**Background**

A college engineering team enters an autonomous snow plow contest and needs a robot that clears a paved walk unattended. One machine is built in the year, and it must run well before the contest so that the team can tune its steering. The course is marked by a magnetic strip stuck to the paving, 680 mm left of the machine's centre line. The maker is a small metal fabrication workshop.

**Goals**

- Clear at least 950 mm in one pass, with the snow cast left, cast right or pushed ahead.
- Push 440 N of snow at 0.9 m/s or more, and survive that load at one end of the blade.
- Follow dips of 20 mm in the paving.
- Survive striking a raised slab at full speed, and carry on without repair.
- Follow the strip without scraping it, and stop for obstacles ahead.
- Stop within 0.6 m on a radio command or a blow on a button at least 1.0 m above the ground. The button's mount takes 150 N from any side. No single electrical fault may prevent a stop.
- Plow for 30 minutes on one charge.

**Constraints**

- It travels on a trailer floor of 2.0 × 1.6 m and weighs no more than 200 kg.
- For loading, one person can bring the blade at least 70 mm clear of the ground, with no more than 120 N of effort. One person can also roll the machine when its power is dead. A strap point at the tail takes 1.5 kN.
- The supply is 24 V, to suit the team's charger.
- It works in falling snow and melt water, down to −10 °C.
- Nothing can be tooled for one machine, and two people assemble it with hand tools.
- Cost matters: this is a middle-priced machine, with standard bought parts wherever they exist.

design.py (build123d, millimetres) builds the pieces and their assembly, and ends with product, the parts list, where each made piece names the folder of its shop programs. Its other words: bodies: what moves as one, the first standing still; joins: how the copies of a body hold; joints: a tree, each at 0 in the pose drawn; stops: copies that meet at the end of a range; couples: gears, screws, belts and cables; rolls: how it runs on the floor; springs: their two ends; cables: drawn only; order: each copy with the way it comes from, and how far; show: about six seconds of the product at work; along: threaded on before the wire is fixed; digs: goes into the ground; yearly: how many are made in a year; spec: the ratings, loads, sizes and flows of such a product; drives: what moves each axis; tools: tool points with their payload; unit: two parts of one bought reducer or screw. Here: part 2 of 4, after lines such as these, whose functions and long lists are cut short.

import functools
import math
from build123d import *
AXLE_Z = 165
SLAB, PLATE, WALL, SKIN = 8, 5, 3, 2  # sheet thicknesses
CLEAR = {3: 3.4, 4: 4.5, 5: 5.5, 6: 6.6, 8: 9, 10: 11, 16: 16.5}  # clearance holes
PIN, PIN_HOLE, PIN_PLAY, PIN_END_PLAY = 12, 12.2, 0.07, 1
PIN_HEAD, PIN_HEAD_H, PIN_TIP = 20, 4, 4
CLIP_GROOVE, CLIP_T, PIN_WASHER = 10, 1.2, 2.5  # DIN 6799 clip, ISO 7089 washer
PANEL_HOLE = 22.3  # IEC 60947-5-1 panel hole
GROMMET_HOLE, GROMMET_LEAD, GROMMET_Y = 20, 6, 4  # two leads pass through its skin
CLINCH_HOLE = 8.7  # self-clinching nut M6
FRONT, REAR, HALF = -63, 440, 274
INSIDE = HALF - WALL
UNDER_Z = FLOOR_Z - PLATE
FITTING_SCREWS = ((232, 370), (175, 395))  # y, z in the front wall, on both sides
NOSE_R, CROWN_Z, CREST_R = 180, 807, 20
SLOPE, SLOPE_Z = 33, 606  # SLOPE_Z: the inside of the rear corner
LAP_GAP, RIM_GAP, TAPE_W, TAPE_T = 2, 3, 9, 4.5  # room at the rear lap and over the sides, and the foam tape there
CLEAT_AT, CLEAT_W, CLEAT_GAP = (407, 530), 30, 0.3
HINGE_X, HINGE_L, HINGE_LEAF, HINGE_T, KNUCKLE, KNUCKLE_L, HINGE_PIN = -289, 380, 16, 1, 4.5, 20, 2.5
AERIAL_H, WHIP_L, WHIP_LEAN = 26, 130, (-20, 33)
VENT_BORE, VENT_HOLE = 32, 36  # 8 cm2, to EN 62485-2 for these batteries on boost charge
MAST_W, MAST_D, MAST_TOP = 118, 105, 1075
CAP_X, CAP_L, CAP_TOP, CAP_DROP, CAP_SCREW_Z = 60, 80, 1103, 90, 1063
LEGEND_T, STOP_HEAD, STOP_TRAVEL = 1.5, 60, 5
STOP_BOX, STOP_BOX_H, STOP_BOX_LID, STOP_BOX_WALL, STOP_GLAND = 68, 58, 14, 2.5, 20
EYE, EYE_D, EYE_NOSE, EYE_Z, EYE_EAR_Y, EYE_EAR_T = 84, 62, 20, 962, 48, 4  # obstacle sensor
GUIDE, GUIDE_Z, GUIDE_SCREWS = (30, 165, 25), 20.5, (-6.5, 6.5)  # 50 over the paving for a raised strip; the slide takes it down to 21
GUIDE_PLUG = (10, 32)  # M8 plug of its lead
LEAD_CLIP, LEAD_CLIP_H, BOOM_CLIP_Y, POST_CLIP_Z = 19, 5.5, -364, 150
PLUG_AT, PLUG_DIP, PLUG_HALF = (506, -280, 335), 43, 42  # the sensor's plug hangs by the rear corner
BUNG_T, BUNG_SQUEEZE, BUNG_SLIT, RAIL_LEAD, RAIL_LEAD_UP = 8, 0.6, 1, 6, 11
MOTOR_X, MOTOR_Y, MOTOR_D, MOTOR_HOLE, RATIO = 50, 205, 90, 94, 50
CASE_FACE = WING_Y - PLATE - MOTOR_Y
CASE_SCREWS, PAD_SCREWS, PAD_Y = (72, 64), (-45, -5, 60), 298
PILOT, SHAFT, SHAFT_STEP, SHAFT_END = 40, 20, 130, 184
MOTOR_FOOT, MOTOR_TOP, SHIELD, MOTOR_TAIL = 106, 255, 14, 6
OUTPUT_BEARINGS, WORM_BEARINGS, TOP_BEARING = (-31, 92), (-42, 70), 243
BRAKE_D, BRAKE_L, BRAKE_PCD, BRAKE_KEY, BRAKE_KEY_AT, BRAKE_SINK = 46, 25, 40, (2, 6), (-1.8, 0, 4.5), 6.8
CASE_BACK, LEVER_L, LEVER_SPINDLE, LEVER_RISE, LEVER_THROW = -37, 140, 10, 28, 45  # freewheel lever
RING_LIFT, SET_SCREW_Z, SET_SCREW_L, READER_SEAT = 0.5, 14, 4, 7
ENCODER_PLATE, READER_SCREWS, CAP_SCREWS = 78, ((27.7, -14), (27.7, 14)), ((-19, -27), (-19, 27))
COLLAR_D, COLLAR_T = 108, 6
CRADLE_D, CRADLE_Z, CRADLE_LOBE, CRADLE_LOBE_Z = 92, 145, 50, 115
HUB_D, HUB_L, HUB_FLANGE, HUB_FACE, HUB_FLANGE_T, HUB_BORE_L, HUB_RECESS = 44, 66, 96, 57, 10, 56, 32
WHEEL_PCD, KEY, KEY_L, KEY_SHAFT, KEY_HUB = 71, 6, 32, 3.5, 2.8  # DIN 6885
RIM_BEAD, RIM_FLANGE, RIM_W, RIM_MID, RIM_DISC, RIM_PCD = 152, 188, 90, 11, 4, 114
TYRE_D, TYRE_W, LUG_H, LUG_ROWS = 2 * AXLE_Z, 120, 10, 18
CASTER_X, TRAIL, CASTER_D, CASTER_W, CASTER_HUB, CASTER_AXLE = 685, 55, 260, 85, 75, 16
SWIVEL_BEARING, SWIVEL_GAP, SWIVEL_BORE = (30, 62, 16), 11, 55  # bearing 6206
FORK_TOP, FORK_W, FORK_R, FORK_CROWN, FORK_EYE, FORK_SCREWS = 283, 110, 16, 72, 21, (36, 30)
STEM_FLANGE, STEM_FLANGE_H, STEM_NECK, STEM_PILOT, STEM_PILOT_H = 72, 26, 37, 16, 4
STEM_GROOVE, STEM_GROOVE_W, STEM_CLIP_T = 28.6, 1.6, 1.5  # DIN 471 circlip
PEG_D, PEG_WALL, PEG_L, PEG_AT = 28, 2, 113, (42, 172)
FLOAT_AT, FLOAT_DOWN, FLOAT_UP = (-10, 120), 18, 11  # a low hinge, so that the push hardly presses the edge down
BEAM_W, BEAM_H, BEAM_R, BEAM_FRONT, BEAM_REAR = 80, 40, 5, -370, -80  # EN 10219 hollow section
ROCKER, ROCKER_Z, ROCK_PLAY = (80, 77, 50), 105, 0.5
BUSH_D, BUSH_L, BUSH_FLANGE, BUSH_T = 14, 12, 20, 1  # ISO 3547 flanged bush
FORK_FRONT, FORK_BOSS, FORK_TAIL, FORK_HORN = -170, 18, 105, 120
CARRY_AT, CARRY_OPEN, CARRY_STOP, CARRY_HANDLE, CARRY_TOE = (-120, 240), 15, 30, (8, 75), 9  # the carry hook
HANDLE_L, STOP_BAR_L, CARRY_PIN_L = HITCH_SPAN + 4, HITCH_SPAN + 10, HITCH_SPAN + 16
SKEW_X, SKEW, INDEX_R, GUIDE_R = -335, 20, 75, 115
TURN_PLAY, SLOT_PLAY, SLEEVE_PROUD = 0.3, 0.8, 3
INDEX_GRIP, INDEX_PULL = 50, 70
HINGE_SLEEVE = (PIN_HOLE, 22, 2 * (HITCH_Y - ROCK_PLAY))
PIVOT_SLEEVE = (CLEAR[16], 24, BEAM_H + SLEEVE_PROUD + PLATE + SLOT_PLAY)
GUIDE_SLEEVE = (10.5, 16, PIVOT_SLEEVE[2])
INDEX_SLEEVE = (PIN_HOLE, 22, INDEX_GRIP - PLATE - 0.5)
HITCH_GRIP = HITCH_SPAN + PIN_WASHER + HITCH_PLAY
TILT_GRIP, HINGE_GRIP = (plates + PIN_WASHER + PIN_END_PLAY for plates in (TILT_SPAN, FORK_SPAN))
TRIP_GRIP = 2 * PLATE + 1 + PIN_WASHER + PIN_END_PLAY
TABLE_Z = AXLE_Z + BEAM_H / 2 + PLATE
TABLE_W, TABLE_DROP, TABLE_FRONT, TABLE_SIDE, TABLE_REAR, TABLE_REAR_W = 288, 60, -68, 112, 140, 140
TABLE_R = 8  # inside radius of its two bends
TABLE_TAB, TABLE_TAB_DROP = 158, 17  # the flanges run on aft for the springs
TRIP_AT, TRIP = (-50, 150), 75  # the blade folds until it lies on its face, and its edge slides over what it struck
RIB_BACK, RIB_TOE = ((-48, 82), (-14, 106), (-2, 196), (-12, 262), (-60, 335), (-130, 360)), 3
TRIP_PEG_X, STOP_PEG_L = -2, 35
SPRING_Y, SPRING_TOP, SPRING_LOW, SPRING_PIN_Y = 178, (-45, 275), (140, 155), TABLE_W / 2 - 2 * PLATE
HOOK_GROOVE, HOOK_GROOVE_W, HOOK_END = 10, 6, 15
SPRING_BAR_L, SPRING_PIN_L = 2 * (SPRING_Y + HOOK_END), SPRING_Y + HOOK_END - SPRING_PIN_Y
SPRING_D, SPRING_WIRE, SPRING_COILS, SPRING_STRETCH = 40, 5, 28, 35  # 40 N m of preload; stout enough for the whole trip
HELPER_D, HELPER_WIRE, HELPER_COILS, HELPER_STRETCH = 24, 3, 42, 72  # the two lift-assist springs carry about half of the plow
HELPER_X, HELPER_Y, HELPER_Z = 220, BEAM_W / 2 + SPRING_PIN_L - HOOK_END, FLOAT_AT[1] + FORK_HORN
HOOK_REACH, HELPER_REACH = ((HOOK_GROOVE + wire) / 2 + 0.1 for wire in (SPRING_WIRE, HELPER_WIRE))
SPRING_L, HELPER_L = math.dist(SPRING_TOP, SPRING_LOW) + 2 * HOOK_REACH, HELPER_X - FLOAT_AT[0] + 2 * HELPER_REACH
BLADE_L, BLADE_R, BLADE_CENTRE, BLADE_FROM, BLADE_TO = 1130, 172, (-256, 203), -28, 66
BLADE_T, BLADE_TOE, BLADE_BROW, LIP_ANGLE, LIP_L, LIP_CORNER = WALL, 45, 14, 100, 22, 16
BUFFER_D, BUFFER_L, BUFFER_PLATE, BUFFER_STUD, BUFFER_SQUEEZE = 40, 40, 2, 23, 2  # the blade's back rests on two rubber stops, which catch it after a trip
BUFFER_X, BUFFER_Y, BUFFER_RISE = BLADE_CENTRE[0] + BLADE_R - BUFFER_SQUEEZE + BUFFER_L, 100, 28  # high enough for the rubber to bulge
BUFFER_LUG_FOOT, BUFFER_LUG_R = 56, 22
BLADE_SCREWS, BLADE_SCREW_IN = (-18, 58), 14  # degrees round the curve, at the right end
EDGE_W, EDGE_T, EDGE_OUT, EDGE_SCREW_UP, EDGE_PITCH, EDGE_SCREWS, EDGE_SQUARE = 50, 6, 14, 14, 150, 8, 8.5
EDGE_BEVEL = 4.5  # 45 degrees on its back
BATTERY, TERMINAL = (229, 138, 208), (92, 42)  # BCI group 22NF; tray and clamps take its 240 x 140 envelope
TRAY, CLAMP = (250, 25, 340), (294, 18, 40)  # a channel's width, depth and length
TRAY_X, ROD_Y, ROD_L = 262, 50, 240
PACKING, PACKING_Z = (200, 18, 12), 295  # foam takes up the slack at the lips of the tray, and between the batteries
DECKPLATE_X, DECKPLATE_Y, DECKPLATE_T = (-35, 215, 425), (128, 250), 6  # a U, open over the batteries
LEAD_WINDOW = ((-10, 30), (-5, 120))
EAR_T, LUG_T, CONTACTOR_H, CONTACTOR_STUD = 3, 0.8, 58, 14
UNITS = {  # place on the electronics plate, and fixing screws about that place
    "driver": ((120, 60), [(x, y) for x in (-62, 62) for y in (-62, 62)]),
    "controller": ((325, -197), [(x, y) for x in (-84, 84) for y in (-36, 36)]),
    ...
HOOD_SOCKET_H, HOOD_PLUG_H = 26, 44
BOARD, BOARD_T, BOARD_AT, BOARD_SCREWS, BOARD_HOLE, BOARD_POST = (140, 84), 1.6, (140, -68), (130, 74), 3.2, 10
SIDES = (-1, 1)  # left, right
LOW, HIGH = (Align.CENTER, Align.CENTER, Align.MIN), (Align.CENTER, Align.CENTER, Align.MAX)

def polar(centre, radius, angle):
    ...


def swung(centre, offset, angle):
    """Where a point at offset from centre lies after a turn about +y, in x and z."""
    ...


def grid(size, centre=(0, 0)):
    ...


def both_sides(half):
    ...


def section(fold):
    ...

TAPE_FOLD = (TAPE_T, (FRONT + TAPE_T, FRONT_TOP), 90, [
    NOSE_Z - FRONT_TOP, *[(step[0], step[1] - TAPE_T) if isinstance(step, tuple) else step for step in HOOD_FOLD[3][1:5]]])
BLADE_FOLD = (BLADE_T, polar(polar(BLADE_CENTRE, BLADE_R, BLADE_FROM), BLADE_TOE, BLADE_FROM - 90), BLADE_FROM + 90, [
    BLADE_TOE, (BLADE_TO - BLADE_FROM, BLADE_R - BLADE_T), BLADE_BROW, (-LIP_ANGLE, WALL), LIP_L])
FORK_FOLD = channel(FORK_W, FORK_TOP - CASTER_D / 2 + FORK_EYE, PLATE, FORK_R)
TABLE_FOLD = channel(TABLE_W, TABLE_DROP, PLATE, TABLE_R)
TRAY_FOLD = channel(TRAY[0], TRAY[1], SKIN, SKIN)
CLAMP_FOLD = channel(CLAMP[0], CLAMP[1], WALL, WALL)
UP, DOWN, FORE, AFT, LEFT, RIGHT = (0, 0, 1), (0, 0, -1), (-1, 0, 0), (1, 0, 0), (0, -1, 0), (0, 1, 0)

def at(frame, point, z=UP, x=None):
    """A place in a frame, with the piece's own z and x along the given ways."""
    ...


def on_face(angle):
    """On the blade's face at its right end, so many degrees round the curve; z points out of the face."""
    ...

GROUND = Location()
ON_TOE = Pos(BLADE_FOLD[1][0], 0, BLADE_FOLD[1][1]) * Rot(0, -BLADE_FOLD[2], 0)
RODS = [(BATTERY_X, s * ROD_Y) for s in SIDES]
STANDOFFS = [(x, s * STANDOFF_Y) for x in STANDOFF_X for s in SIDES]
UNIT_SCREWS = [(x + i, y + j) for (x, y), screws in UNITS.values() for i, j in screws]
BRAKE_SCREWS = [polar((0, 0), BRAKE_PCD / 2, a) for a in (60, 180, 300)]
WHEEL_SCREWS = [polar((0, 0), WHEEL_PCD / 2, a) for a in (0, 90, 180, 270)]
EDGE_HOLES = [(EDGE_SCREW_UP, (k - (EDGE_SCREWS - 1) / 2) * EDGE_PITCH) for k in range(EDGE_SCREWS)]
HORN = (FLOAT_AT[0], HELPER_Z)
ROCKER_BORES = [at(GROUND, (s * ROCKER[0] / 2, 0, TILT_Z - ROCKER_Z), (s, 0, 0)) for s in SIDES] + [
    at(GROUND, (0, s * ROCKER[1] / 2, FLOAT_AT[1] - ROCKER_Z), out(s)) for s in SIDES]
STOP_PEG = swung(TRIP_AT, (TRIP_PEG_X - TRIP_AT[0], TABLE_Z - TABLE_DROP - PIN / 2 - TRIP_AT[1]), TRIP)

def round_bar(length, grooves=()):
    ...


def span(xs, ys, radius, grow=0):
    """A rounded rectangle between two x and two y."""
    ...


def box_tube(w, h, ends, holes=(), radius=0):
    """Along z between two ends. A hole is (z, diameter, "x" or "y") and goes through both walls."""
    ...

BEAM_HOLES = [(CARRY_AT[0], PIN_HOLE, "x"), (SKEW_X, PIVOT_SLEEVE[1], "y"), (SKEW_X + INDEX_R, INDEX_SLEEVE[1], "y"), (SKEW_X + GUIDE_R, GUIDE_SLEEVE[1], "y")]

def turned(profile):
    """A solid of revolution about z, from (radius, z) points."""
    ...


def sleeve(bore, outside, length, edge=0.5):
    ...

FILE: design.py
def fork_leg(side):
    """Own x is across, y runs rearward and z down. The fork is too deep for the brake, so its halves are welded at the crown"""
    eye, shoulder = (TRAIL, FORK_TOP - CASTER_D / 2), FORK_R + 2 * PLATE

    def touch(corner, way):
        run = math.dist(corner, eye)
        return polar(eye, FORK_EYE, math.degrees(math.atan2(corner[1] - eye[1], corner[0] - eye[0]) + way * math.acos(FORK_EYE / run)))

    fore, aft = (-FORK_CROWN / 2, shoulder), (FORK_CROWN / 2, shoulder)
    with BuildPart() as fork:
        with BuildSketch(Plane.XZ):
            add(section(FORK_FOLD))
        extrude(amount=FORK_W, both=True)
        with BuildSketch(Plane.YZ):
            with BuildLine():
                Polyline(touch(fore, -1), fore, (fore[0], -1), (aft[0], -1), aft, touch(aft, 1))
                ThreePointArc(touch(aft, 1), polar(eye, FORK_EYE, 70), touch(fore, -1))
            make_face()
            with Locations(eye):
                Circle(CLEAR[16] / 2, mode=Mode.SUBTRACT)
        extrude(amount=FORK_W, both=True, mode=Mode.INTERSECT)
        with BuildSketch():
            Circle(STEM_PILOT / 2 + 0.1)
            with Locations(*grid(FORK_SCREWS[::-1])):
                Circle(CLEAR[8] / 2)
        extrude(amount=PLATE, mode=Mode.SUBTRACT)
        split(bisect_by=Plane.YZ, keep=Keep.TOP if side > 0 else Keep.BOTTOM)
    return fork.part


def make_left_fork_leg():
    return fork_leg(-1)


def make_right_fork_leg():
    return fork_leg(1)


def make_caster_tube():
    return sleeve(PEG_D - 2 * PEG_WALL, PEG_D, PEG_L, edge=0)


# ---------------------------------------------------------------- push beam and blade
def make_push_beam():
    return box_tube(BEAM_W, BEAM_H, (BEAM_FRONT, BEAM_REAR), BEAM_HOLES, BEAM_R)


def make_rocker_block():
    """It tilts on the pin along x, and the beam floats on the pin along y"""
    with BuildPart() as block:
        Box(*ROCKER, align=LOW)
        with Locations(*ROCKER_BORES):
            CounterSinkHole(BUSH_D / 2, BUSH_D / 2 + BUSH_T, ROCKER[0] / 2 + 1, 90)  # reamed H7
    return block.part


def make_beam_fork():
    """Its horn takes a lift-assist spring, and its tail meets the stop bar as the blade sinks"""
    x, z = FLOAT_AT
    low, high = (AXLE_Z + s * (BEAM_H / 2 - BEAM_R) for s in SIDES)
    with BuildPart() as fork:
        with BuildSketch() as outline:
            Polygon((FORK_FRONT, high), (FORK_FRONT, low), (BEAM_REAR - FORK_BOSS, low), (x - PIN, z - FORK_BOSS), (x + PIN, z - FORK_BOSS), (x + FORK_TAIL, z),
                    (x + FORK_TAIL, z + FORK_BOSS), (x + 2 * FORK_BOSS, z + FORK_BOSS), (x + PIN, HELPER_Z + FORK_BOSS), (x - PIN, HELPER_Z + FORK_BOSS),
                    (BEAM_REAR + FORK_BOSS, high), align=None)
            fillet(outline.vertices(), PLATE)
            with Locations(FLOAT_AT, HORN, (CARRY_AT[0], AXLE_Z)):
                Circle(PIN_HOLE / 2, mode=Mode.SUBTRACT)
        extrude(amount=SLAB)
    return fork.part


def make_carry_pin():
    return round_bar(CARRY_PIN_L)


def make_carry_hook():
    """About its pivot. The rising carry pin pushes the ramp aside, and the hook's weight swings it under the pin. Its notch meets a stop bar both ways"""
    seat, boss, throat = CARRY_AT[1] - AXLE_Z + PIN / 2, PIN + 3, PIN / 2 + 0.5
    toe, heel = ((x, -math.sqrt(seat ** 2 - x ** 2)) for x in (-CARRY_TOE, throat))
    notch = [(CARRY_STOP + k * SLAB, PIN / 2) for k in (1, -1)] + [swung((0, 0), (CARRY_STOP + k * SLAB, -PIN / 2), CARRY_OPEN) for k in (-1, 1)]
    x, z = CARRY_HANDLE
    with BuildPart() as hook:
        with BuildSketch() as outline:
            with BuildLine():
                Polyline(heel, (throat, -3 * boss), (-boss, -PIN), (-boss, PIN), (x - PIN, z + PIN), (x + PIN, z + PIN), (x + PIN, 2 * boss), (notch[0][0], boss), *notch,
                         (throat + 20, -seat), (boss, -seat - 24), (toe[0], toe[1] - 3), toe)
                ThreePointArc(toe, (0, -seat), heel)
            make_face()
            fillet(outline.vertices().group_by(Axis.Y)[-1], PIN - 2)
            with Locations((0, 0), CARRY_HANDLE):
                Circle(PIN_HOLE / 2, mode=Mode.SUBTRACT)
        extrude(amount=PLATE)
    return hook.part


def make_hook_handle():
    return round_bar(HANDLE_L)


def make_hinge_sleeve():
    return sleeve(*HINGE_SLEEVE)


def make_index_sleeve():
    return sleeve(*INDEX_SLEEVE)


def make_pivot_sleeve():
    return sleeve(*PIVOT_SLEEVE)


def make_guide_sleeve():
    return sleeve(*GUIDE_SLEEVE)


def headed_pin(grip):
    """The head bears on z = 0, and the shank points to -z."""
    with BuildPart() as pin:
        Cylinder(PIN_HEAD / 2, PIN_HEAD_H, align=LOW)
        Cylinder((PIN - PIN_PLAY) / 2, grip + CLIP_T + PIN_TIP, align=HIGH)
        ends = pin.edges().filter_by(GeomType.CIRCLE).sort_by(Axis.Z)
        chamfer([ends[0], ends[-1]], 1)
        with Locations((0, 0, -grip)):
            Cylinder(PIN, CLIP_T + 0.1, align=HIGH, mode=Mode.SUBTRACT)
            Cylinder(CLIP_GROOVE / 2, CLIP_T + 0.1, align=HIGH)
    return pin.part


def make_hinge_pin():
    return headed_pin(HINGE_GRIP)


def make_tilt_pin():
    return headed_pin(TILT_GRIP)


def make_hitch_pin():
    return headed_pin(HITCH_GRIP)


def make_trip_pin():
    return headed_pin(TRIP_GRIP)


def make_pivot_plate():
    """Own x is along the blade, y runs rearward and z down."""
    flat = TABLE_W / 2 - PLATE - TABLE_R
    with BuildPart() as table:
        with BuildSketch(Plane.XZ.offset(-TABLE_TAB)):
            add(section(TABLE_FOLD))
        extrude(amount=TABLE_TAB - TABLE_FRONT)
        fillet(table.edges().filter_by(Axis.X).group_by(Axis.Z)[-1], 12)
        with Locations((0, TABLE_SIDE, 0)):
            Box(TABLE_W, TABLE_TAB, TABLE_TAB_DROP, align=(Align.CENTER, Align.MIN, Align.MIN), mode=Mode.SUBTRACT)
        with BuildSketch():
            Polygon((PLATE - flat, TABLE_SIDE), (flat - PLATE, TABLE_SIDE), (TABLE_REAR_W / 2, TABLE_REAR), (-TABLE_REAR_W / 2, TABLE_REAR), align=None)
        extrude(amount=PLATE)
        with BuildSketch():
            Circle((PIVOT_SLEEVE[1] + TURN_PLAY) / 2)
            with Locations(*[polar((0, 0), INDEX_R, 90 + a) for a in (-SKEW, 0, SKEW)]):
                Circle(PIN_HOLE / 2)
            SlotArc(CenterArc((0, 0), GUIDE_R, 90 - SKEW, 2 * SKEW, mode=Mode.PRIVATE), GUIDE_SLEEVE[1] + SLOT_PLAY)
        extrude(amount=PLATE, mode=Mode.SUBTRACT)
        with Locations(*[Location((0, x, TABLE_Z - z), (0, 90, 0)) for x, z in (TRIP_AT, SPRING_LOW)]):
            Cylinder(PIN_HOLE / 2, 2 * TABLE_W, mode=Mode.SUBTRACT)
    return table.part


def make_buffer_lug():
    """About the buffer's stud. It stands on the pivot plate"""
    with BuildPart() as lug:
        with BuildSketch():
            Polygon((-BUFFER_LUG_FOOT / 2, -BUFFER_RISE), (BUFFER_LUG_FOOT / 2, -BUFFER_RISE), (BUFFER_LUG_R, 0), (-BUFFER_LUG_R, 0), align=None)
            Circle(BUFFER_LUG_R)
            Circle(CLEAR[8] / 2, mode=Mode.SUBTRACT)
        extrude(amount=SLAB)
    return lug.part


def make_blade():
    with BuildPart() as blade:
        with BuildSketch(Plane.XZ):
            add(section(BLADE_FOLD))
        extrude(amount=BLADE_L / 2, both=True)
        chamfer([e for e in blade.faces().filter_by(GeomType.PLANE).sort_by(Axis.Z)[-1].edges() if e.length < BLADE_L], LIP_CORNER)
        with Locations(*[on_face(angle) * Pos(0, 0, 1) for angle in BLADE_SCREWS]):
            Hole(CLEAR[5] / 2, 2 * BLADE_T)
        with BuildSketch(Plane(ON_TOE)):
            with Locations(*EDGE_HOLES):
                Circle(CLEAR[8] / 2)
        extrude(amount=BLADE_T, mode=Mode.SUBTRACT)
    return blade.part


def make_cutting_edge():
    with BuildPart() as edge:
        with BuildSketch():
            with Locations((EDGE_W / 2 - EDGE_OUT, 0)):
                Rectangle(EDGE_W, BLADE_L)
            with Locations(*EDGE_HOLES):
                Rectangle(EDGE_SQUARE, EDGE_SQUARE, mode=Mode.SUBTRACT)  # necks of DIN 603 bolts
        extrude(amount=EDGE_T)
        chamfer(edge.edges().filter_by(Axis.Y).group_by(Axis.X)[0].sort_by(Axis.Z)[0], EDGE_BEVEL)
    return edge.part


def make_blade_rib():
    """It backs the blade down to the cutting edge."""
    low, mid, high = (polar(BLADE_CENTRE, BLADE_R, a) for a in (BLADE_FROM, 0, BLADE_TO - 6))
    with BuildPart() as rib:
        with BuildSketch() as outline:
            with BuildLine():
                Polyline(low, polar(BLADE_FOLD[1], RIB_TOE, BLADE_FOLD[2]), *RIB_BACK, high)
                ThreePointArc(high, mid, low)
            make_face()
            fillet(outline.vertices().filter_by(lambda v: (round(v.X), round(v.Y)) in RIB_BACK), 15)
            with Locations(TRIP_AT, SPRING_TOP, STOP_PEG):
                Circle(PIN_HOLE / 2, mode=Mode.SUBTRACT)
        extrude(amount=PLATE)
    return rib.part


def make_stop_peg():
    return round_bar(STOP_PEG_L)


def make_spring_bar():
    return round_bar(SPRING_BAR_L, [HOOK_END, SPRING_BAR_L - HOOK_END])


def make_spring_pin():
    return round_bar(SPRING_PIN_L, [SPRING_PIN_L - HOOK_END])


def extension_spring(outside, wire, length, reach):
    with BuildPart() as spring:
        add(sleeve(outside - 2 * wire, outside, length, edge=0))
        with Locations(*[Location((0, 0, z), (90, 0, 0)) for z in (reach, length - reach)]):
            Cylinder(PIN / 2, 2 * outside, mode=Mode.SUBTRACT)
    return spring.part


def make_trip_spring():
    return extension_spring(SPRING_D, SPRING_WIRE, SPRING_L, HOOK_REACH)


def make_helper_spring():
    return extension_spring(HELPER_D, HELPER_WIRE, HELPER_L, HELPER_REACH)


# ---------------------------------------------------------------- carriers of the electrics
def rod_channel(fold, length, *rods):
    with BuildPart() as part:
        with BuildSketch(Plane.XZ):
            add(section(fold))
        extrude(amount=length / 2, both=True)
        with Locations(*rods):
            Hole(CLEAR[6] / 2, 2 * WALL)
    return part.part


def make_battery_tray():
    """Own y runs forward. The batteries slide along it until one stands under the hatch."""
    return rod_channel(TRAY_FOLD, TRAY[2], *[(y, TRAY_X - x) for x, y in RODS])


def make_battery_clamp():
    return rod_channel(CLAMP_FOLD, CLAMP[2], (0, 0))


def make_electronics_plate():
    (front, bay, rear), (inner, outer) = DECKPLATE_X, DECKPLATE_Y
    with BuildPart() as plate:
        with BuildSketch() as outline:
            Polygon(*both_sides([(front, -outer), (rear, -outer), (rear, -inner), (bay, -inner)]), align=None)
            fillet(outline.vertices(), 6)
            add(span(*LEAD_WINDOW, 12), mode=Mode.SUBTRACT)
            for points, diameter in ((STANDOFFS, CLEAR[6]), (UNIT_SCREWS, 4), (grid(BOARD_SCREWS, BOARD_AT), 3)):
                with Locations(*points):
                    Circle(diameter / 2, mode=Mode.SUBTRACT)
        extrude(amount=DECKPLATE_T)
    return plate.part


def make_stop_board():
    with BuildPart() as board:
        with BuildSketch():
            Rectangle(*BOARD)
            with Locations(*grid(BOARD_SCREWS)):
                Circle(BOARD_HOLE / 2, mode=Mode.SUBTRACT)
        extrude(amount=BOARD_T)
    return board.part


# ---------------------------------------------------------------- bought: fasteners
HEXAGON = {3: (5.5, 2, 2.4, 4), 5: (8, 3.5, 4.7, 6.2), 6: (10, 4, 5.2, 7), 8: (13, 5.3, 6.8, 9.2), 10: (16, 6.4, 8.4, 11.4), 16: (24, 10, 14.8, 19.6)}  # flats, head, nut, lock nut
SOCKET_HEAD = {3: (5.5, 2.5), 4: (7, 3), 6: (10, 5)}  # diameter, key
BUTTON_HEAD = {5: (9.5, 2.75, 3), 6: (10.5, 3.3, 4), 8: (14, 4.4, 5)}  # diameter, height, key


def hexagon(flats, height):
    """A hexagon with its corners turned off."""
    corner = flats / math.sqrt(3)
    drop = min(corner - flats / 2, height / 4)
    with BuildPart() as part:
        with BuildSketch():
            RegularPolygon(flats / 2, 6, major_radius=False)
        extrude(amount=height)
        add(turned([(0, 0), (flats / 2 - 0.1, 0), (corner + 0.1, 0.8 * drop), (corner + 0.1, height - 0.8 * drop), (flats / 2 - 0.1, height), (0, height)]), mode=Mode.INTERSECT)
    return part.part


def shank(d, length):
    return turned([(0, 0), (d / 2, 0), (d / 2, 0.5 - length), (d / 2 - 0.5, -length), (0, -length)])


@functools.cache
def make_hex_bolt(d, length):
    with BuildPart() as bolt:
        add(hexagon(*HEXAGON[d][:2]))
        add(shank(d, length))
    return bolt.part


@functools.cache
def make_socket_screw(d, length):
    with BuildPart() as screw:
        Cylinder(SOCKET_HEAD[d][0] / 2, d, align=LOW)
        chamfer(screw.edges().sort_by(Axis.Z)[-1], d / 10)
        add(shank(d, length))
        with BuildSketch(Plane.XY.offset(d)):
            RegularPolygon(SOCKET_HEAD[d][1] / 2, 6, major_radius=False)
        extrude(amount=-0.55 * d, mode=Mode.SUBTRACT)
    return screw.part


@functools.cache
def make_button_screw(d, length):
    head, height, key = BUTTON_HEAD[d]
    with BuildPart() as screw:
        with BuildSketch(Plane.XZ):
            with BuildLine():
                Polyline((0.7 * key, height), (0, height), (0, 0), (head / 2, 0), (head / 2, 0.15 * height))
                RadiusArc((head / 2, 0.15 * height), (0.7 * key, height), -0.6 * head)
            make_face()
        revolve(axis=Axis.Z)
        add(shank(d, length))
        with BuildSketch(Plane.XY.offset(height)):
            RegularPolygon(key / 2, 6, major_radius=False)
        extrude(amount=-0.6 * height, mode=Mode.SUBTRACT)
    return screw.part


def make_brake_screw():
    with BuildPart() as screw:
        Cone(3 / 2, 6.72 / 2, 1.86, align=HIGH)
        add(shank(3, 35))
        with BuildSketch():
            RegularPolygon(1, 6, major_radius=False)
        extrude(amount=-1.1, mode=Mode.SUBTRACT)
    return screw.part


@functools.cache
def make_nut(d, flats, height):
    with BuildPart() as nut:
        add(hexagon(flats, height))
        Hole(d / 2)
    return nut.part


@functools.cache
def make_lock_nut(d):
    flats, _, height, top = HEXAGON[d]
    with BuildPart() as nut:
        add(hexagon(flats, height))
        with Locations((0, 0, height)):
            Cone(0.47 * flats, 0.4 * flats, top - height, align=LOW)
        Cylinder(d / 2, top, align=LOW, mode=Mode.SUBTRACT)
    return nut.part


@functools.cache
def make_washer(bore, outside, thickness):
    return sleeve(bore, outside, thickness, edge=0)


@functools.cache
def make_rod(d, length):
    return shank(d, length)


def make_clinch_nut():
    return turned([(3, -0.9), (CLINCH_HOLE / 2, -0.9), (CLINCH_HOLE / 2, 0), (5.5, 0), (5.5, 4), (3, 4)])


def make_pin_clip():
    with BuildPart() as clip:
        with BuildSketch():
            Circle(10)
            Circle(CLIP_GROOVE / 2, mode=Mode.SUBTRACT)
            Polygon((0, -4.2), (3, -4.2), (11, -6.5), (11, 6.5), (3, 4.2), (0, 4.2), align=None, mode=Mode.SUBTRACT)
        extrude(amount=CLIP_T)
    return clip.part


def make_stem_clip():
    inner = STEM_GROOVE / 2
    with BuildPart() as clip:
        with BuildSketch():
            with Locations((0, 0.7)):
                Circle(inner + 2.8)
            with Locations((0, -inner)):
                Rectangle(12.2, 9.4)  # lugs
            Circle(inner, mode=Mode.SUBTRACT)
            with Locations((0, -inner)):
                Rectangle(4.2, 12, mode=Mode.SUBTRACT)
            with Locations(*[(s * 4.1, -16.8) for s in SIDES]):
                Circle(1, mode=Mode.SUBTRACT)
        extrude(amount=STEM_CLIP_T)
    return clip.part


def make_rocker_bush():
    """Its flange bears on z = 0."""
    bore, seat, end = PIN / 2, BUSH_D / 2, BUSH_T - BUSH_L
    return turned([(bore, end), (seat - 0.2, end), (seat, end + 0.6), (seat, 0), (BUSH_FLANGE / 2, 0), (BUSH_FLANGE / 2, BUSH_T), (bore + 0.5, BUSH_T), (bore, BUSH_T - 0.5)])


@functools.cache
def make_edge_bolt():
    with BuildPart() as bolt:
        with Locations((0, 0, 4.5 - 13.4)):
            Sphere(13.4)
        split(bisect_by=Plane.XY, keep=Keep.TOP)
        Box(8, 8, 5, align=HIGH)
        add(shank(8, 20))
    return bolt.part


def make_slot_nut():
    """Its shoulders lie on z = 0, under the lips of the slot."""
    with BuildPart() as nut:
        with BuildSketch(Plane.YZ):
            Polygon(*[(-y, z) for z, y in both_sides([(0.9, -2.95), (0, -2.95), (0, -5.2), (-2.4, -5.2), (-5, -2.7)])], align=None)
        extrude(amount=8, both=True)
        Cylinder(5 / 2, 20, mode=Mode.SUBTRACT)
    return nut.part


@functools.cache
def make_standoff(d, height, stud):
    with BuildPart() as post:
        add(hexagon(HEXAGON[d][0], height))
        add(shank(d, stud))
        with Locations((0, 0, height)):
            Hole(d / 2, min(0.7 * height, 2.5 * d))
    return post.part


@functools.cache
def make_key(width, length):
    with BuildPart() as key:
        with BuildSketch():
            SlotOverall(length, width)
        extrude(amount=width)
    return key.part


def make_grommet():
    inner, hole, flange = 7.5, GROMMET_HOLE / 2, 11.5
    with BuildPart() as grommet:
        add(turned([(inner, 2), (flange - 0.8, 2), (flange, 1.2), (flange, 0), (hole, 0), (hole, -SKIN), (flange, -SKIN), (flange, -SKIN - 1.2), (flange - 0.8, -SKIN - 2),
                    (inner, -SKIN - 2), (inner, -SKIN), (0, -SKIN), (0, 0), (inner, 0)]))
        with Locations(*[(0, s * GROMMET_Y) for s in SIDES]):
            Cylinder(GROMMET_LEAD / 2, SKIN, align=HIGH, mode=Mode.SUBTRACT)
    return grommet.part


def mushroom_vent(sheet):
    """Its cap stands on three posts over the open neck"""
    bore, hole = VENT_BORE / 2, VENT_HOLE / 2
    with BuildPart() as vent:
        add(turned([(bore, 12), (hole + 1, 12), (hole + 1, 3), (hole + 3, 2), (hole + 3, 0), (hole, 0), (hole, -sheet - 0.5), (hole + 1.5, -sheet - 0.5), (hole, -sheet - 5), (bore, -sheet - 5)]))
        add(turned([(0, 22), (hole + 3, 22), (hole + 5, 17), (hole + 7, 17), (hole + 4, 24), (0, 26)]))
        with Locations((0, 0, 11)):
            with PolarLocations(bore + 1.5, 3):
                Cylinder(1.4, 12, align=LOW)
    return vent.part


def make_hood_vent():
    return mushroom_vent(SKIN)


def make_floor_vent():
    return mushroom_vent(PLATE)


def make_vent_filter():
    """Coarse open-cell foam lets the air through and keeps blown snow out"""
    with BuildPart() as disc:
        Cylinder((VENT_BORE + BUNG_SQUEEZE) / 2, 10, align=LOW)
    return disc.part


def hood_seal(side):
    """Foam tape under the hood's edge, trimmed at the cleat; the side squeezes it by a third"""
    with BuildPart() as seal:
        with BuildSketch(Plane.XZ.offset(-side * HALF)):
            add(section(TAPE_FOLD))
        extrude(amount=side * TAPE_W)
        with Locations((CLEAT_AT[0], 0, SLOPE_Z)):
            Box(CLEAT_W + 2, 2 * INSIDE - CLEAT_GAP, NOSE_R, mode=Mode.SUBTRACT)
    return seal.part


def make_left_hood_seal():
    return hood_seal(-1)


def make_right_hood_seal():
    return hood_seal(1)


def make_battery_packing():
    with BuildPart() as strip:
        Box(*PACKING, align=LOW)
    return strip.part


def make_buffer_stud():
    """The steel back of a rubber stop bears on z = 0"""
    with BuildPart() as stud:
        Cylinder(BUFFER_D / 2, BUFFER_PLATE, align=LOW)
        add(shank(8, BUFFER_STUD))
    return stud.part


def make_trip_buffer():
    """At its free length; the trip springs press the blade into it"""
    with BuildPart() as buffer:
        with Locations((0, 0, BUFFER_L)):
            Cylinder(BUFFER_D / 2, BUFFER_L - BUFFER_PLATE, align=HIGH)
        fillet(buffer.edges().sort_by(Axis.Z)[-1], 2)
    return buffer.part


def make_lead_clip():
    """The lead runs along y."""
    with BuildPart() as clip:
        Box(LEAD_CLIP, LEAD_CLIP, 1.5, align=LOW)
        with Locations(Location((0, 0, LEAD_CLIP_H), (90, 0, 0))):
            Cylinder(RAIL_LEAD / 2 + 1.5, SLAB)
            Cylinder(RAIL_LEAD / 2 + 0.1, SLAB, mode=Mode.SUBTRACT)
    return clip.part


def make_index_pin():
    with BuildPart() as pin:
        add(turned([(0, 14), (5, 14), (6, 13), (6, 3), (8.5, 3), (8.5, 0), (5.97, 0), (5.97, -INDEX_GRIP - 10.5), (4.2, -INDEX_GRIP - 12.5), (0, -INDEX_GRIP - 12.5)]))
        with Locations(Location((0, 0, 24), (90, 0, 0))):
            Torus(15, 1.15)  # pull ring
        with Locations((3.6, 0, -INDEX_GRIP - 2.5)):
            Sphere(2.5)  # sprung ball, pressed in
    return pin.part


# ---------------------------------------------------------------- bought: drives
def gear_case():
    """Right-hand case of the wheelchair gearmotor; y is the output, and the worm stands upright."""
    low, top = CRADLE_LOBE_Z - AXLE_Z + 4, UNDER_Z - AXLE_Z
    with BuildPart() as case:
        with Locations(at(GROUND, (0, 0, 0), RIGHT)):
            add(turned([(0, CASE_BACK), (30, CASE_BACK), (33, -24), (50, -21), (52, -18), (52, 18), (50, 21), (33, 34), (33, CASE_FACE), (PILOT / 2, CASE_FACE),
                        (PILOT / 2, CASE_FACE + 6.5), (PILOT / 2 - 0.5, CASE_FACE + 7), (0, CASE_FACE + 7)]))
        with Locations((MOTOR_X, 0, 0)):
            add(turned([(0, -48), (19, -48), (22, -45), (22, 62), (38, MOTOR_FOOT - 10), (COLLAR_D / 2, MOTOR_FOOT - 8), (COLLAR_D / 2, MOTOR_FOOT), (0, MOTOR_FOOT)]))
        with BuildSketch(Plane.XZ.offset(-CASE_FACE)):
            add(span((-48, 48), (low, top), 8))
        extrude(amount=14)
        with Locations(((PAD_SCREWS[0] + PAD_SCREWS[-1]) / 2, CASE_FACE, top)):
            Box(PAD_SCREWS[-1] - PAD_SCREWS[0] + 22, 32, 22, align=(Align.CENTER, Align.MAX, Align.MAX))  # pad under the floor
        with Locations(at(GROUND, (0, 0, 0), RIGHT)):
            inner, outer = OUTPUT_BEARINGS
            add(turned([(0, inner - 2), (20, inner - 2), (20, inner), (26, inner), (26, inner + 15), (45, inner + 15), (45, 16), (22, 24), (22, outer), (26, outer),
                        (26, outer + 15), (17.5, outer + 15), (17.5, CASE_FACE + 7), (0, CASE_FACE + 7)]), mode=Mode.SUBTRACT)
        with Locations((MOTOR_X, 0, 0)):
            lower, upper = WORM_BEARINGS
            add(turned([(0, lower - 2), (12, lower - 2), (12, lower), (16, lower), (16, lower + 10), (12, lower + 10), (12, upper), (16, upper), (16, upper + 10),
                        (12, upper + 10), (12, MOTOR_FOOT), (0, MOTOR_FOOT)]), mode=Mode.SUBTRACT)
        with Locations(*[at(GROUND, (x, CASE_FACE, z), RIGHT) for x, z in grid(CASE_SCREWS)]):
            Hole(8 / 2, 14)
        with Locations(*[(x, PAD_Y - MOTOR_Y, top) for x in PAD_SCREWS]):
            Hole(8 / 2, 19)
        with Locations(at(GROUND, (0, CASE_BACK, 0), LEFT)):
            Hole(LEVER_SPINDLE / 2, 5)
    return case.part


def make_right_gear_case():
    return gear_case()


def make_left_gear_case():
    with BuildPart() as case:
        add(mirror(gear_case(), about=Plane.XZ, mode=Mode.PRIVATE))
    return case.part


def make_freewheel_lever():
    """Pushed down, it draws the dog out of the worm wheel, and the wheel turns freely past worm and brake"""
    with BuildPart() as lever:
        with BuildSketch():
            Circle(12)
            SlotCenterPoint((LEVER_L / 2, 0), (LEVER_L, 0), 14)
        extrude(amount=6)
        Cylinder(LEVER_SPINDLE / 2, 4, align=HIGH)
    return lever.part


KEY_Z = SHAFT_STEP + HUB_BORE_L / 2


def make_output_shaft():
    inner, outer = OUTPUT_BEARINGS
    with BuildPart() as shaft:
        add(turned([(0, inner), (12.5, inner), (12.5, inner + 15), (16, inner + 15), (16, -12), (40.5, -12), (40.5, 12), (16, 12), (16, outer), (12.5, outer),
                    (12.5, SHAFT_STEP), (SHAFT / 2 - 0.01, SHAFT_STEP), (SHAFT / 2 - 0.01, SHAFT_END - 1), (SHAFT / 2 - 1, SHAFT_END), (0, SHAFT_END)]))
        with Locations((0, 0, SHAFT_END)):
            Hole(8 / 2, 20)
        with Locations(at(GROUND, (SHAFT / 2 - KEY_SHAFT, 0, KEY_Z), AFT, UP)):
            add(make_key(KEY, KEY_L), mode=Mode.SUBTRACT)
    return shaft.part

def make_motor_stator():
    """Steel can with its magnets, brush holders and end shield."""
    r, shield = MOTOR_D / 2, MOTOR_TOP - SHIELD
    with BuildPart() as stator:
        add(turned([(r - 4, MOTOR_FOOT), (r, MOTOR_FOOT), (r, MOTOR_TOP), (6, MOTOR_TOP), (6, TOP_BEARING + 8), (13, TOP_BEARING + 8), (13, shield), (r - 4, shield),
                    (r - 4, 204), (33, 204), (33, 126), (r - 4, 126)]))
        with Locations(*[(0, s * 29, 220) for s in SIDES]):
            Box(14, 26, 12)
        with Locations(*[(x, y, MOTOR_TOP) for x, y in BRAKE_SCREWS]):
            Hole(3 / 2, 11)
    return stator.part


def make_motor_armature():
    """Worm, laminated core, commutator and the tail for brake and encoder."""
    lower, upper = WORM_BEARINGS
    tail = MOTOR_TOP + BRAKE_L + WALL + 19
    with BuildPart() as armature:
        add(turned([(0, lower), (6, lower), (6, lower + 10), (9, lower + 10), (9, upper), (6, upper), (6, 112), (26, 116), (26, 128), (32, 128), (32, 202), (26, 202), (26, 210),
                    (15, 212), (15, 232), (6.5, 232), (6.5, TOP_BEARING), (5, TOP_BEARING), (5, MOTOR_TOP), (MOTOR_TAIL / 2, MOTOR_TOP), (MOTOR_TAIL / 2, tail), (0, tail)]))
        with Locations(at(Pos(0, 0, MOTOR_TOP), BRAKE_KEY_AT, FORE, UP)):
            add(make_key(*BRAKE_KEY), mode=Mode.SUBTRACT)
    return armature.part


@functools.cache
def make_race(bore, outside, width):
    """A sealed ball bearing inside the gearmotor."""
    return sleeve(bore, outside, width, edge=0.3)


def make_output_seal():
    """Lip seal 25 x 35 x 7, with the free sizes of its lip and its rubber rim."""
    return sleeve(23.6, 35.3, 7, edge=0.3)


def make_inner_ring():
    return sleeve(SWIVEL_BEARING[0], 40.4, SWIVEL_BEARING[2], edge=0)


def make_outer_ring():
    return sleeve(41, *SWIVEL_BEARING[1:], edge=0.3)


def make_brake_body():
    with BuildPart() as body:
        with Locations((0, 0, BRAKE_L)):
            Cylinder(BRAKE_D / 2, BRAKE_L - 6.6, align=HIGH)
        chamfer(body.edges().group_by(Axis.Z)[-1], 0.5)
        with Locations(*BRAKE_SCREWS):
            Cylinder(5 / 2, 8, align=LOW)
            Cylinder(3.2 / 2, BRAKE_L, align=LOW, mode=Mode.SUBTRACT)
        Cylinder(5.75, BRAKE_L, align=LOW, mode=Mode.SUBTRACT)
    return body.part


def make_brake_plate():
    with BuildPart() as plate:
        with BuildSketch(Plane.XY.offset(4)):
            Circle(BRAKE_D / 2 - 0.5)
            Circle(5.75, mode=Mode.SUBTRACT)
            with Locations(*BRAKE_SCREWS):
                Circle(5.4 / 2, mode=Mode.SUBTRACT)
        extrude(amount=2.5)
    return plate.part


def make_brake_disc():
    with BuildPart() as disc:
        add(turned([(MOTOR_TAIL / 2, 0), (16.5, 0), (16.5, 4), (5.25, 4), (5.25, 8), (MOTOR_TAIL / 2, 8)]))
        Box(MOTOR_TAIL / 2 + 1, BRAKE_KEY[0], 8, align=(Align.MAX, Align.CENTER, Align.MIN), mode=Mode.SUBTRACT)
    return disc.part


def make_encoder_reader():
    with BuildPart() as reader:
        with BuildSketch():
            add(span((10.7, 35.7), (-17.5, 17.5), 1.5))
        extrude(amount=10)
        with Locations(*[(x, y, 10) for x, y in READER_SCREWS]):
            CounterBoreHole(CLEAR[3] / 2, 2.9, 10 - READER_SEAT)
    return reader.part


def make_encoder_ring():
    with BuildPart() as ring:
        add(turned([(MOTOR_TAIL / 2, 0), (10.2, 0), (10.2, 10), (7.5, 10), (7.5, 18), (MOTOR_TAIL / 2, 18)]))
        with Locations(at(GROUND, (-7.5, 0, SET_SCREW_Z), FORE)):
            Hole(3 / 2, 7.5)
    return ring.part


# ---------------------------------------------------------------- bought: wheels
def make_drive_rim():
    """Two pressed halves, bolted together; z = 0 bears on the hub."""
    bead, lip, near, far = RIM_BEAD / 2, RIM_FLANGE / 2, RIM_MID - RIM_W / 2, RIM_MID + RIM_W / 2
    with BuildPart() as rim:
        add(turned([(HUB_D / 2 + 0.1, 0), (bead - 9, 0), (bead - 3, -7), (bead - 2, near - 2), (lip - 5, near - 2), (lip - 1, near - 5), (lip, near - 3), (lip - 4, near), (bead, near),
                    (bead, far), (lip - 4, far), (lip, far + 3), (lip - 1, far + 5), (lip - 5, far + 2), (bead - 2, far + 2), (bead - 2, far - 14), (bead - 5, far - 18),
                    (bead - 5, RIM_DISC + 7), (bead - 10, RIM_DISC), (HUB_D / 2 + 0.1, RIM_DISC)]))
        with BuildSketch(Plane.XY.offset(-6)):
            with PolarLocations(RIM_PCD / 2, 4):
                RegularPolygon(6.5, 6, major_radius=False, rotation=30)  # bolts through both halves
        extrude(amount=RIM_DISC + 11)
        with Locations(*WHEEL_SCREWS):
            Cylinder(CLEAR[8] / 2, 4 * RIM_DISC, mode=Mode.SUBTRACT)
    return rim.part


def make_tyre_valve():
    return turned([(0, 0), (6.5, 0), (6.5, 4), (4.5, 14), (4, 22), (4.8, 22), (4.8, 32), (0, 32)])


def tyre_body(radius, width, shoulder):
    with BuildPart() as body:
        with BuildSketch(Plane.XZ) as outline:
            Polygon(*[(r, RIM_MID + z) for r, z in both_sides([(RIM_BEAD / 2, -RIM_W / 2), (RIM_FLANGE / 2 + 1, -RIM_W / 2), (RIM_FLANGE / 2 + 16, -width / 2), (radius, -width / 2)])], align=None)
            fillet(outline.vertices().group_by(Axis.X)[-1], shoulder)
            fillet(outline.vertices().filter_by(lambda v: abs(v.X - RIM_FLANGE / 2 - 16) < 0.1), 22)
        revolve(axis=Axis.Z)
    return body.part


def make_drive_tyre():
    """Snow tyre with staggered zigzag lugs that run over the shoulders."""
    crown, step = TYRE_D / 2, 360 / LUG_ROWS
    with BuildPart() as lug:
        with BuildSketch(Plane.YZ.offset(crown - 34)):
            with Locations((0, RIM_MID)):
                Polygon((-20, -6), (2, -6), (14, 16), (5, 32), (13, 42), (13, 70), (-11, 70), (-11, 44), (-17, 32), (-9, 17), align=None)
        extrude(amount=36)
        add(tyre_body(crown, TYRE_W + 4, 20), mode=Mode.INTERSECT)
    other = Rot(0, 0, step / 2) * mirror(lug.part, about=Plane.XY.offset(RIM_MID))
    with BuildPart() as tyre:
        add(tyre_body(crown - LUG_H, TYRE_W - 4, 26))
        add([Rot(0, 0, k * step) * one for k in range(LUG_ROWS) for one in (lug.part, other)], clean=False)
        add(turned([(r, RIM_MID + z) for r, z in both_sides([(RIM_BEAD / 2 - 1, -36), (100, -38), (112, -50), (132, -50), (146, -34)])]), clean=False, mode=Mode.SUBTRACT)
    return tyre.part


CASTER_BEAD, CASTER_RIM_W, CASTER_SEAT, CASTER_RACE = 100, 55, 35, 11


def make_caster_rim():
    bead, half, hub = CASTER_BEAD / 2, CASTER_RIM_W / 2, CASTER_HUB / 2 - 1
    with BuildPart() as rim:
        add(turned(both_sides([(CASTER_SEAT / 2 - 2, CASTER_RACE - hub), (CASTER_SEAT / 2, CASTER_RACE - hub), (CASTER_SEAT / 2, -hub), (CASTER_SEAT / 2 + 2.5, -hub), (CASTER_SEAT / 2 + 2.5, -2),
                               (bead - 2.5, -2), (bead - 2.5, -half - 2.5), (bead + 11, -half - 2.5), (bead + 11, -half), (bead, -half)])))
        with BuildSketch():
            with PolarLocations(39, 4, 45):
                RegularPolygon(7.5, 6)  # bolts through both halves
        extrude(amount=8, both=True)
    return rim.part


def make_caster_bearings():
    half, bore = CASTER_HUB / 2, CASTER_AXLE / 2
    return turned(both_sides([(bore, -half), (bore + 2.5, -half), (bore + 2.5, 1 - half), (CASTER_SEAT / 2, 1 - half), (CASTER_SEAT / 2, 1 + CASTER_RACE - half), (bore + 2.5, 1 + CASTER_RACE - half)]))


def make_caster_tyre():
    middle, tall = (CASTER_D + CASTER_BEAD) / 4, (CASTER_D - CASTER_BEAD) / 4
    with BuildPart() as tyre:
        with BuildSketch(Plane.XZ):
            with Locations((middle, 0)):
                RectangleRounded(2 * tall, CASTER_W, 0.94 * tall)
            with Locations((CASTER_BEAD / 2 + 8, 0)):
                Rectangle(16, CASTER_RIM_W)
            with Locations((middle + 2, 0)):
                RectangleRounded(2 * tall - 20, CASTER_W - 16, 0.94 * (tall - 10), mode=Mode.SUBTRACT)
            with Locations((CASTER_BEAD / 2 + 8, 0)):
                Rectangle(20, CASTER_RIM_W - 26, mode=Mode.SUBTRACT)  # open between the beads
            with Locations(*[(CASTER_BEAD / 2 + 4, s * CASTER_RIM_W) for s in SIDES]):
                Rectangle(16, CASTER_RIM_W, mode=Mode.SUBTRACT)  # room for the rim's flanges
            with Locations(*[(CASTER_D / 2 - k * k * CASTER_W * 0.006, k * CASTER_W * 0.07) for k in (-5, -3, -1, 1, 3, 5)]):
                Rectangle(8, 2.5, mode=Mode.SUBTRACT)  # tread grooves
        revolve(axis=Axis.Z)
    return tyre.part


# ---------------------------------------------------------------- bought: lid fittings and controls
def hinge_leaf(z, first):
    with BuildPart() as leaf:
        with Locations((HINGE_LEAF / 2, 0, z)):
            Box(HINGE_LEAF, HINGE_L, HINGE_T, align=LOW)
        with Locations(Location((0, 0, KNUCKLE / 2), (90, 0, 0))):
            Cylinder(KNUCKLE / 2, HINGE_L)
        with Locations(*[(0, (k + 0.5) * KNUCKLE_L - HINGE_L / 2, KNUCKLE / 2) for k in range(first, HINGE_L // KNUCKLE_L, 2)]):
            Box(KNUCKLE + 0.6, KNUCKLE_L + 0.2, KNUCKLE + 1, mode=Mode.SUBTRACT)
        with Locations(Location((0, 0, KNUCKLE / 2), (90, 0, 0))):
            Cylinder(HINGE_PIN / 2 + (0 if first else 0.03), HINGE_L, mode=Mode.ADD if first else Mode.SUBTRACT)
    return leaf.part


def make_fixed_leaf():
    return hinge_leaf(0, 1)


def make_moving_leaf():
    return hinge_leaf(KNUCKLE - HINGE_T, 0)


LATCH_REACH = 2 * SKIN + KNUCKLE  # from the lid's face to the hood's underside


def make_latch_housing():
    return turned([(4.05, 4), (12, 4), (14, 2), (14, 0), (9.5, 0), (9.5, 0.2 - LATCH_REACH), (4.05, 0.2 - LATCH_REACH)])


def make_latch_handle():
    with BuildPart() as handle:
        add(turned([(0, -LATCH_REACH - 3), (4, -LATCH_REACH - 3), (4, 4), (8, 4), (6, 20), (0, 20)]))
        with BuildSketch(Plane.XY.offset(16)):
            SlotOverall(66, 13, rotation=90)
        extrude(amount=8)
        fillet(handle.faces().sort_by(Axis.Z)[-1].edges(), 2)
    return handle.part


def make_latch_cam():
    """Its sloping wings draw the lid onto its seal."""
    with BuildPart() as cam:
        with BuildSketch(Plane.YZ.offset(-9)):
            Polygon(*[(y, z - LATCH_REACH) for z, y in both_sides([(0, -6), (-5, -16), (-7, -16), (-3, -6)])], align=None)
        extrude(amount=42)
        with BuildSketch(Plane.XY.offset(-LATCH_REACH)):
            with Locations((12, 0)):
                RectangleRounded(42, 32, 9)
            Circle(4, mode=Mode.SUBTRACT)
        extrude(amount=-7, mode=Mode.INTERSECT)
    return cam.part


def make_control_collar():
    """The chromed bezel and threaded barrel of a 22 mm control."""
    return turned([(0, -14), (11, -14), (11, 0), (17.5, 0), (17.5, 7), (15, 9), (15, 17), (14, 18), (10.1, 18), (10.1, 6), (0, 6)])


def make_control_nut():
    with BuildPart() as nut:
        Cylinder(14.5, 6, align=HIGH)
        with PolarLocations(14.5, 12):
            Cylinder(1.4, 6, align=HIGH, mode=Mode.SUBTRACT)
        Cylinder(11, 6, align=HIGH, mode=Mode.SUBTRACT)
    return nut.part


def make_control_contacts():
    with BuildPart() as contacts:
        with Locations((0, 0, -14)):
            Box(30, 30, 6, align=HIGH)
        with Locations((0, -5, -20), (0, 5, -20)):
            Box(38, 9.7, 27, align=HIGH)
        with Locations(*[(x, y, -47) for x, y in grid((28, 10))]):
            Cylinder(3.2, 4, mode=Mode.SUBTRACT)  # terminal screws
    return contacts.part


def make_stop_head():
    r = STOP_HEAD / 2
    with BuildPart() as head:
        with BuildSketch(Plane.XZ):
            with BuildLine():
                Polyline((0, 53), (0, 6 + STOP_TRAVEL), (10, 6 + STOP_TRAVEL), (10, 30), (14, 32), (14, 40), (r - 2, 42), (r, 44), (r, 47))
                TangentArc((0, 53), (r, 47), tangent=(1, 0))
            make_face()
        revolve(axis=Axis.Z)
    return head.part


def stop_box(keep):
    """The sealed box round the stop button's contacts; its lid lies under z = 0."""
    with BuildPart() as box:
        with BuildSketch():
            RectangleRounded(STOP_BOX, STOP_BOX, 6)
        extrude(amount=-STOP_BOX_H)
        with Locations((0, 0, -STOP_BOX_H)):
            Cylinder(8.5, STOP_GLAND, align=HIGH)  # cable gland
        with BuildSketch(Plane.XY.offset(-STOP_BOX_WALL)):
            RectangleRounded(STOP_BOX - 2 * STOP_BOX_WALL, STOP_BOX - 2 * STOP_BOX_WALL, 4)
        extrude(amount=2 * STOP_BOX_WALL - STOP_BOX_H, mode=Mode.SUBTRACT)
        Hole(PANEL_HOLE / 2, STOP_BOX_WALL)
        Hole(GROMMET_LEAD / 2)
        split(bisect_by=Plane.XY.offset(-STOP_BOX_LID), keep=keep)
    return box.part


def make_stop_box_lid():
    return stop_box(Keep.TOP)


def make_stop_box():
    return stop_box(Keep.BOTTOM)


def make_stop_legend():
    with BuildPart() as legend:
        with BuildSketch():
            RectangleRounded(CAP_L - 4, MAST_W - 6 * WALL, 4)
            Circle(PANEL_HOLE / 2, mode=Mode.SUBTRACT)
        extrude(amount=LEGEND_T)
    return legend.part


def make_selector_knob():
    with BuildPart() as knob:
        with Locations((0, 0, 6)):
            Cylinder(10, 15, align=LOW)
        with BuildSketch(Plane.XY.offset(21)):
            SlotOverall(24, 7, rotation=30)
        extrude(amount=12)
    return knob.part


def make_start_button():
    return turned([(0, 6), (10, 6), (10, 19), (12, 19), (12, 29), (10, 31), (0, 31)])


def make_toggle_switch():
    with BuildPart() as switch:
        with Locations((0, 0, -SKIN)):
            Box(13, 8, 14, align=HIGH)
        add(turned([(0, -SKIN), (3, -SKIN), (3, 7), (1.3, 7), (1.7, 19), (0, 20)]))
    return switch.part


WHIP = Pos(0, 0, AERIAL_H) * Rot(*WHIP_LEAN, 0)


def make_aerial():
    with BuildPart() as aerial:
        add(turned([(0, -14), (6, -14), (6, 0), (16, 0), (16, 5), (12, 14), (5, 17), (5, AERIAL_H), (0, AERIAL_H)]))
        with Locations(WHIP):
            Sphere(7)  # knuckle
            Cylinder(3, 8, align=LOW, mode=Mode.SUBTRACT)
    return aerial.part


def make_aerial_whip():
    return turned([(0, 0), (3, 0), (3, 20), (2.2, WHIP_L - 1), (0, WHIP_L)])


def make_isolator_body():
    with BuildPart() as body:
        with Locations((0, 0, -WALL)):
            Box(56, 56, 42, align=HIGH)
        fillet(body.edges().filter_by(Axis.Z), 8)
        add(turned([(0, -WALL), (11, -WALL), (11, 7), (4, 7), (4, -2), (0, -2)]))
        with Locations(*[(s * 15, 0, -WALL - 42) for s in SIDES]):
            Cylinder(4, 16, align=HIGH)
    return body.part


def make_isolator_handle():
    with BuildPart() as handle:
        add(turned([(0, -1), (4, -1), (4, 7.5), (8, 7.5), (8, 10), (0, 10)]))
        with BuildSketch(Plane.XY.offset(10)):
            with Locations((0, 14)):
                SlotOverall(52, 8, rotation=90)
        extrude(amount=6)
    return handle.part


def make_charge_socket():
    return turned([(0, -24), (9, -24), (11, -14), (11, 0), (15, 0), (15, 3), (13, 5), (0, 5)])


# ---------------------------------------------------------------- bought: sensors and electrics
def make_obstacle_sensor():
    """z looks forward, and y is up."""
    with BuildPart() as sensor:
        with BuildSketch():
            RectangleRounded(EYE - 2, EYE - 2, 7)
        extrude(amount=EYE_D - EYE_NOSE)
        with BuildSketch():
            SlotCenterToCenter(2 * EYE_EAR_Y, 16)
            with Locations(*[(s * EYE_EAR_Y, 0) for s in SIDES]):
                Circle(CLEAR[5] / 2, mode=Mode.SUBTRACT)
        extrude(amount=EYE_EAR_T)
    return sensor.part


def make_obstacle_window():
    with BuildPart() as window:
        with BuildSketch(Plane.XY.offset(EYE_D - EYE_NOSE)):
            RectangleRounded(EYE, EYE, 8)
        extrude(amount=EYE_NOSE)
        fillet(window.faces().sort_by(Axis.Z)[-1].edges(), 4)
        with BuildSketch(Plane.XY.offset(EYE_D)):
            Polygon((-24, 26), (0, -4), (24, 26), align=None)
        extrude(amount=3, taper=45)
    return window.part


def make_guide_sensor():
    """Its back lies on x = 0."""
    deep, wide, tall = GUIDE
    with BuildPart() as sensor:
        Box(deep, wide, tall, align=(Align.MAX, Align.CENTER, Align.CENTER))
        chamfer(sensor.edges(), 1.5)
        with Locations(*[(-deep, s * wide / 2, 0) for s in SIDES]):
            Box(deep, wide - 44, tall - 10, mode=Mode.SUBTRACT)  # ribs remain above and below
        with Locations((-deep / 2, 0, tall / 2)):
            Cylinder(GUIDE_PLUG[0] / 2, GUIDE_PLUG[1], align=LOW)
        with Locations(*[at(GROUND, (0, 0, z), AFT) for z in GUIDE_SCREWS]):
            Hole(4 / 2, 13)
    return sensor.part


def make_sensor_plug():
    """A mated pair of D-sub 9 hoods; z runs along the cable."""
    with BuildPart() as plug:
        with BuildSketch(Plane.XZ):
            Polygon(*[(x, z) for z, x in both_sides([(-PLUG_HALF, -7), (-22, -16), (-3, -16), (-3, -13), (3, -13), (3, -16), (22, -16), (PLUG_HALF, -7)])], align=None)
        extrude(amount=8, both=True)
        Hole(3.6)
    return plug.part


def make_battery():
    with BuildPart() as battery:
        with BuildSketch():
            RectangleRounded(*BATTERY[:2], 7)
        extrude(amount=BATTERY[2])
        ends = battery.faces().sort_by(Axis.Z)
        chamfer(ends[0].edges() + ends[-1].edges(), 2)
        with Locations(*[(s * TERMINAL[0], -TERMINAL[1], BATTERY[2]) for s in SIDES]):
            Cylinder(10, 12, align=LOW)
    return battery.part


def eared(name, size):
    """A unit in a box, with an ear for each of its screws."""
    screws = UNITS[name][1]
    with BuildPart() as unit:
        Box(*size, align=LOW)
        fillet(unit.edges().filter_by(Axis.Z), 3)
        with Locations(*screws):
            Cylinder(6, size[2], align=LOW, mode=Mode.SUBTRACT)
        with BuildSketch():
            RectangleRounded(*[max(2 * max(p[k] for p in screws) + 12, size[k]) for k in (0, 1)], 3)
            with Locations(*screws):
                Circle(CLEAR[4] / 2, mode=Mode.SUBTRACT)
        extrude(amount=EAR_T)
    return unit.part


def make_motor_driver():
    with BuildPart() as driver:
        add(eared("driver", (110, 136, 28)))
        with Locations((14, 0, 28)):
            with GridLocations(10, 0, 7, 1):
                Box(5, 140, 20, mode=Mode.SUBTRACT)  # cooling fins
        with Locations((-40, 0, 28)):
            with GridLocations(0, 20, 1, 6):
                Cylinder(6, 8, align=LOW)  # M1, M1, -, +, M2, M2
    return driver.part


def make_controller():
    with BuildPart() as controller:
        add(eared("controller", (154, 86, 62)))
        with Locations((0, 0, 62)):
            Box(154, 48, 24, align=LOW)
            with GridLocations(10, 68, 14, 2):
                Cylinder(3, 6, mode=Mode.SUBTRACT)  # terminal screws
    return controller.part


def make_safety_relay():
    with BuildPart() as relay:
        add(eared("safety relay", (45, 86, 60)))
        with Locations((0, 0, 60)):
            Box(45, 46, 16, align=LOW)
            with GridLocations(5, 66, 8, 2):
                Cylinder(1.8, 6, mode=Mode.SUBTRACT)  # terminal screws
    return relay.part


def make_hood_socket():
    return eared("hood socket", (36, 70, HOOD_SOCKET_H))


def make_hood_plug():
    with BuildPart() as plug:
        with BuildSketch(Plane.XY.offset(HOOD_SOCKET_H)):
            RectangleRounded(40, 72, 6)
        extrude(amount=HOOD_PLUG_H, taper=3)
    return plug.part


def make_stop_receiver():
    return eared("receiver", (60, 86, 30))


def studded(name, size, stud):
    """A unit with a stud for each of its two leads."""
    with BuildPart() as unit:
        add(eared(name, size))
        with Locations(*[(0, s * 17, size[2]) for s in SIDES]):
            Cylinder(stud / 2, 2 * stud, align=LOW)
    return unit.part


def make_fuse_holder():
    return studded("charge fuse", (26, 50, 26), 5)


def make_breaker():
    with BuildPart() as breaker:
        add(studded("breaker", (48, 60, 36), 8))
        with Locations((-14, 0, 36)):
            Box(10, 20, 6, align=LOW)  # reset lever
    return breaker.part


def make_contactor():
    with BuildPart() as contactor:
        add(eared("first contactor", (44, 44, 10)))
        Cylinder(27, CONTACTOR_H, align=LOW)
        with Locations(*[(s * CONTACTOR_STUD, 0, CONTACTOR_H) for s in SIDES]):
            Cylinder(4, 16, align=LOW)
    return contactor.part


def stud_bridge(side, diameter):
    """A part with two ring lugs, which lies across a contactor's studs."""
    reach = side * 38
    with BuildPart() as bridge:
        with BuildSketch():
            with Locations(*[(s * CONTACTOR_STUD, 0) for s in SIDES]):
                SlotCenterPoint((0, reach / 2), (0, reach), 5)
                Circle(7.5)
                Circle(4.2, mode=Mode.SUBTRACT)
        extrude(amount=LUG_T)
        with Locations(Location((0, reach, 0), (0, 90, 0))):
            Cylinder(diameter / 2, 2 * CONTACTOR_STUD + 10)
    return bridge.part


def make_precharge_resistor():
    return stud_bridge(1, 14)


def make_return_diode():
    return stud_bridge(-1, 10)


FITTING_MID = [sum(v) / 2 for v in zip(*FITTING_SCREWS)]
FITTING_HOLES = {s: [(s * (y - FITTING_MID[0]), z - FITTING_MID[1]) for y, z in FITTING_SCREWS] for s in SIDES}
FITTING, FITTING_STUD = (76, 48, 36), 20


def wall_fitting(side):
    """It bears on z = 0; its two terminals point up along y."""
    with BuildPart() as fitting:
        Box(*FITTING, align=LOW)
        fillet(fitting.edges().filter_by(Axis.Z), 4)
        with Locations(*[Location((s * FITTING_STUD, FITTING[1] / 2, FITTING[2] - 10), (-90, 0, 0)) for s in SIDES]):
            Cylinder(4, 14, align=LOW)
        with Locations(*FITTING_HOLES[side]):
            Cylinder(5 / 2, 12, align=LOW, mode=Mode.SUBTRACT)
    return fitting.part


def make_negative_bar():
    return wall_fitting(1)


def make_converter():
    return wall_fitting(-1)


# ---------------------------------------------------------------- places
def point(frame, place=(0, 0, 0)):
    return list((frame * Pos(*place)).position)


def way(frame, direction):
    return list(Vector(point(frame, direction)) - Vector(point(frame)))


def plate_at(frame, y):
    """A piece drawn in x and z, whose thickness runs from y toward the left."""
    return at(frame, (0, y, 0), LEFT)


def plate_pair(frame, inner, thickness):
    return [plate_at(frame, -inner), plate_at(frame, inner + thickness)]
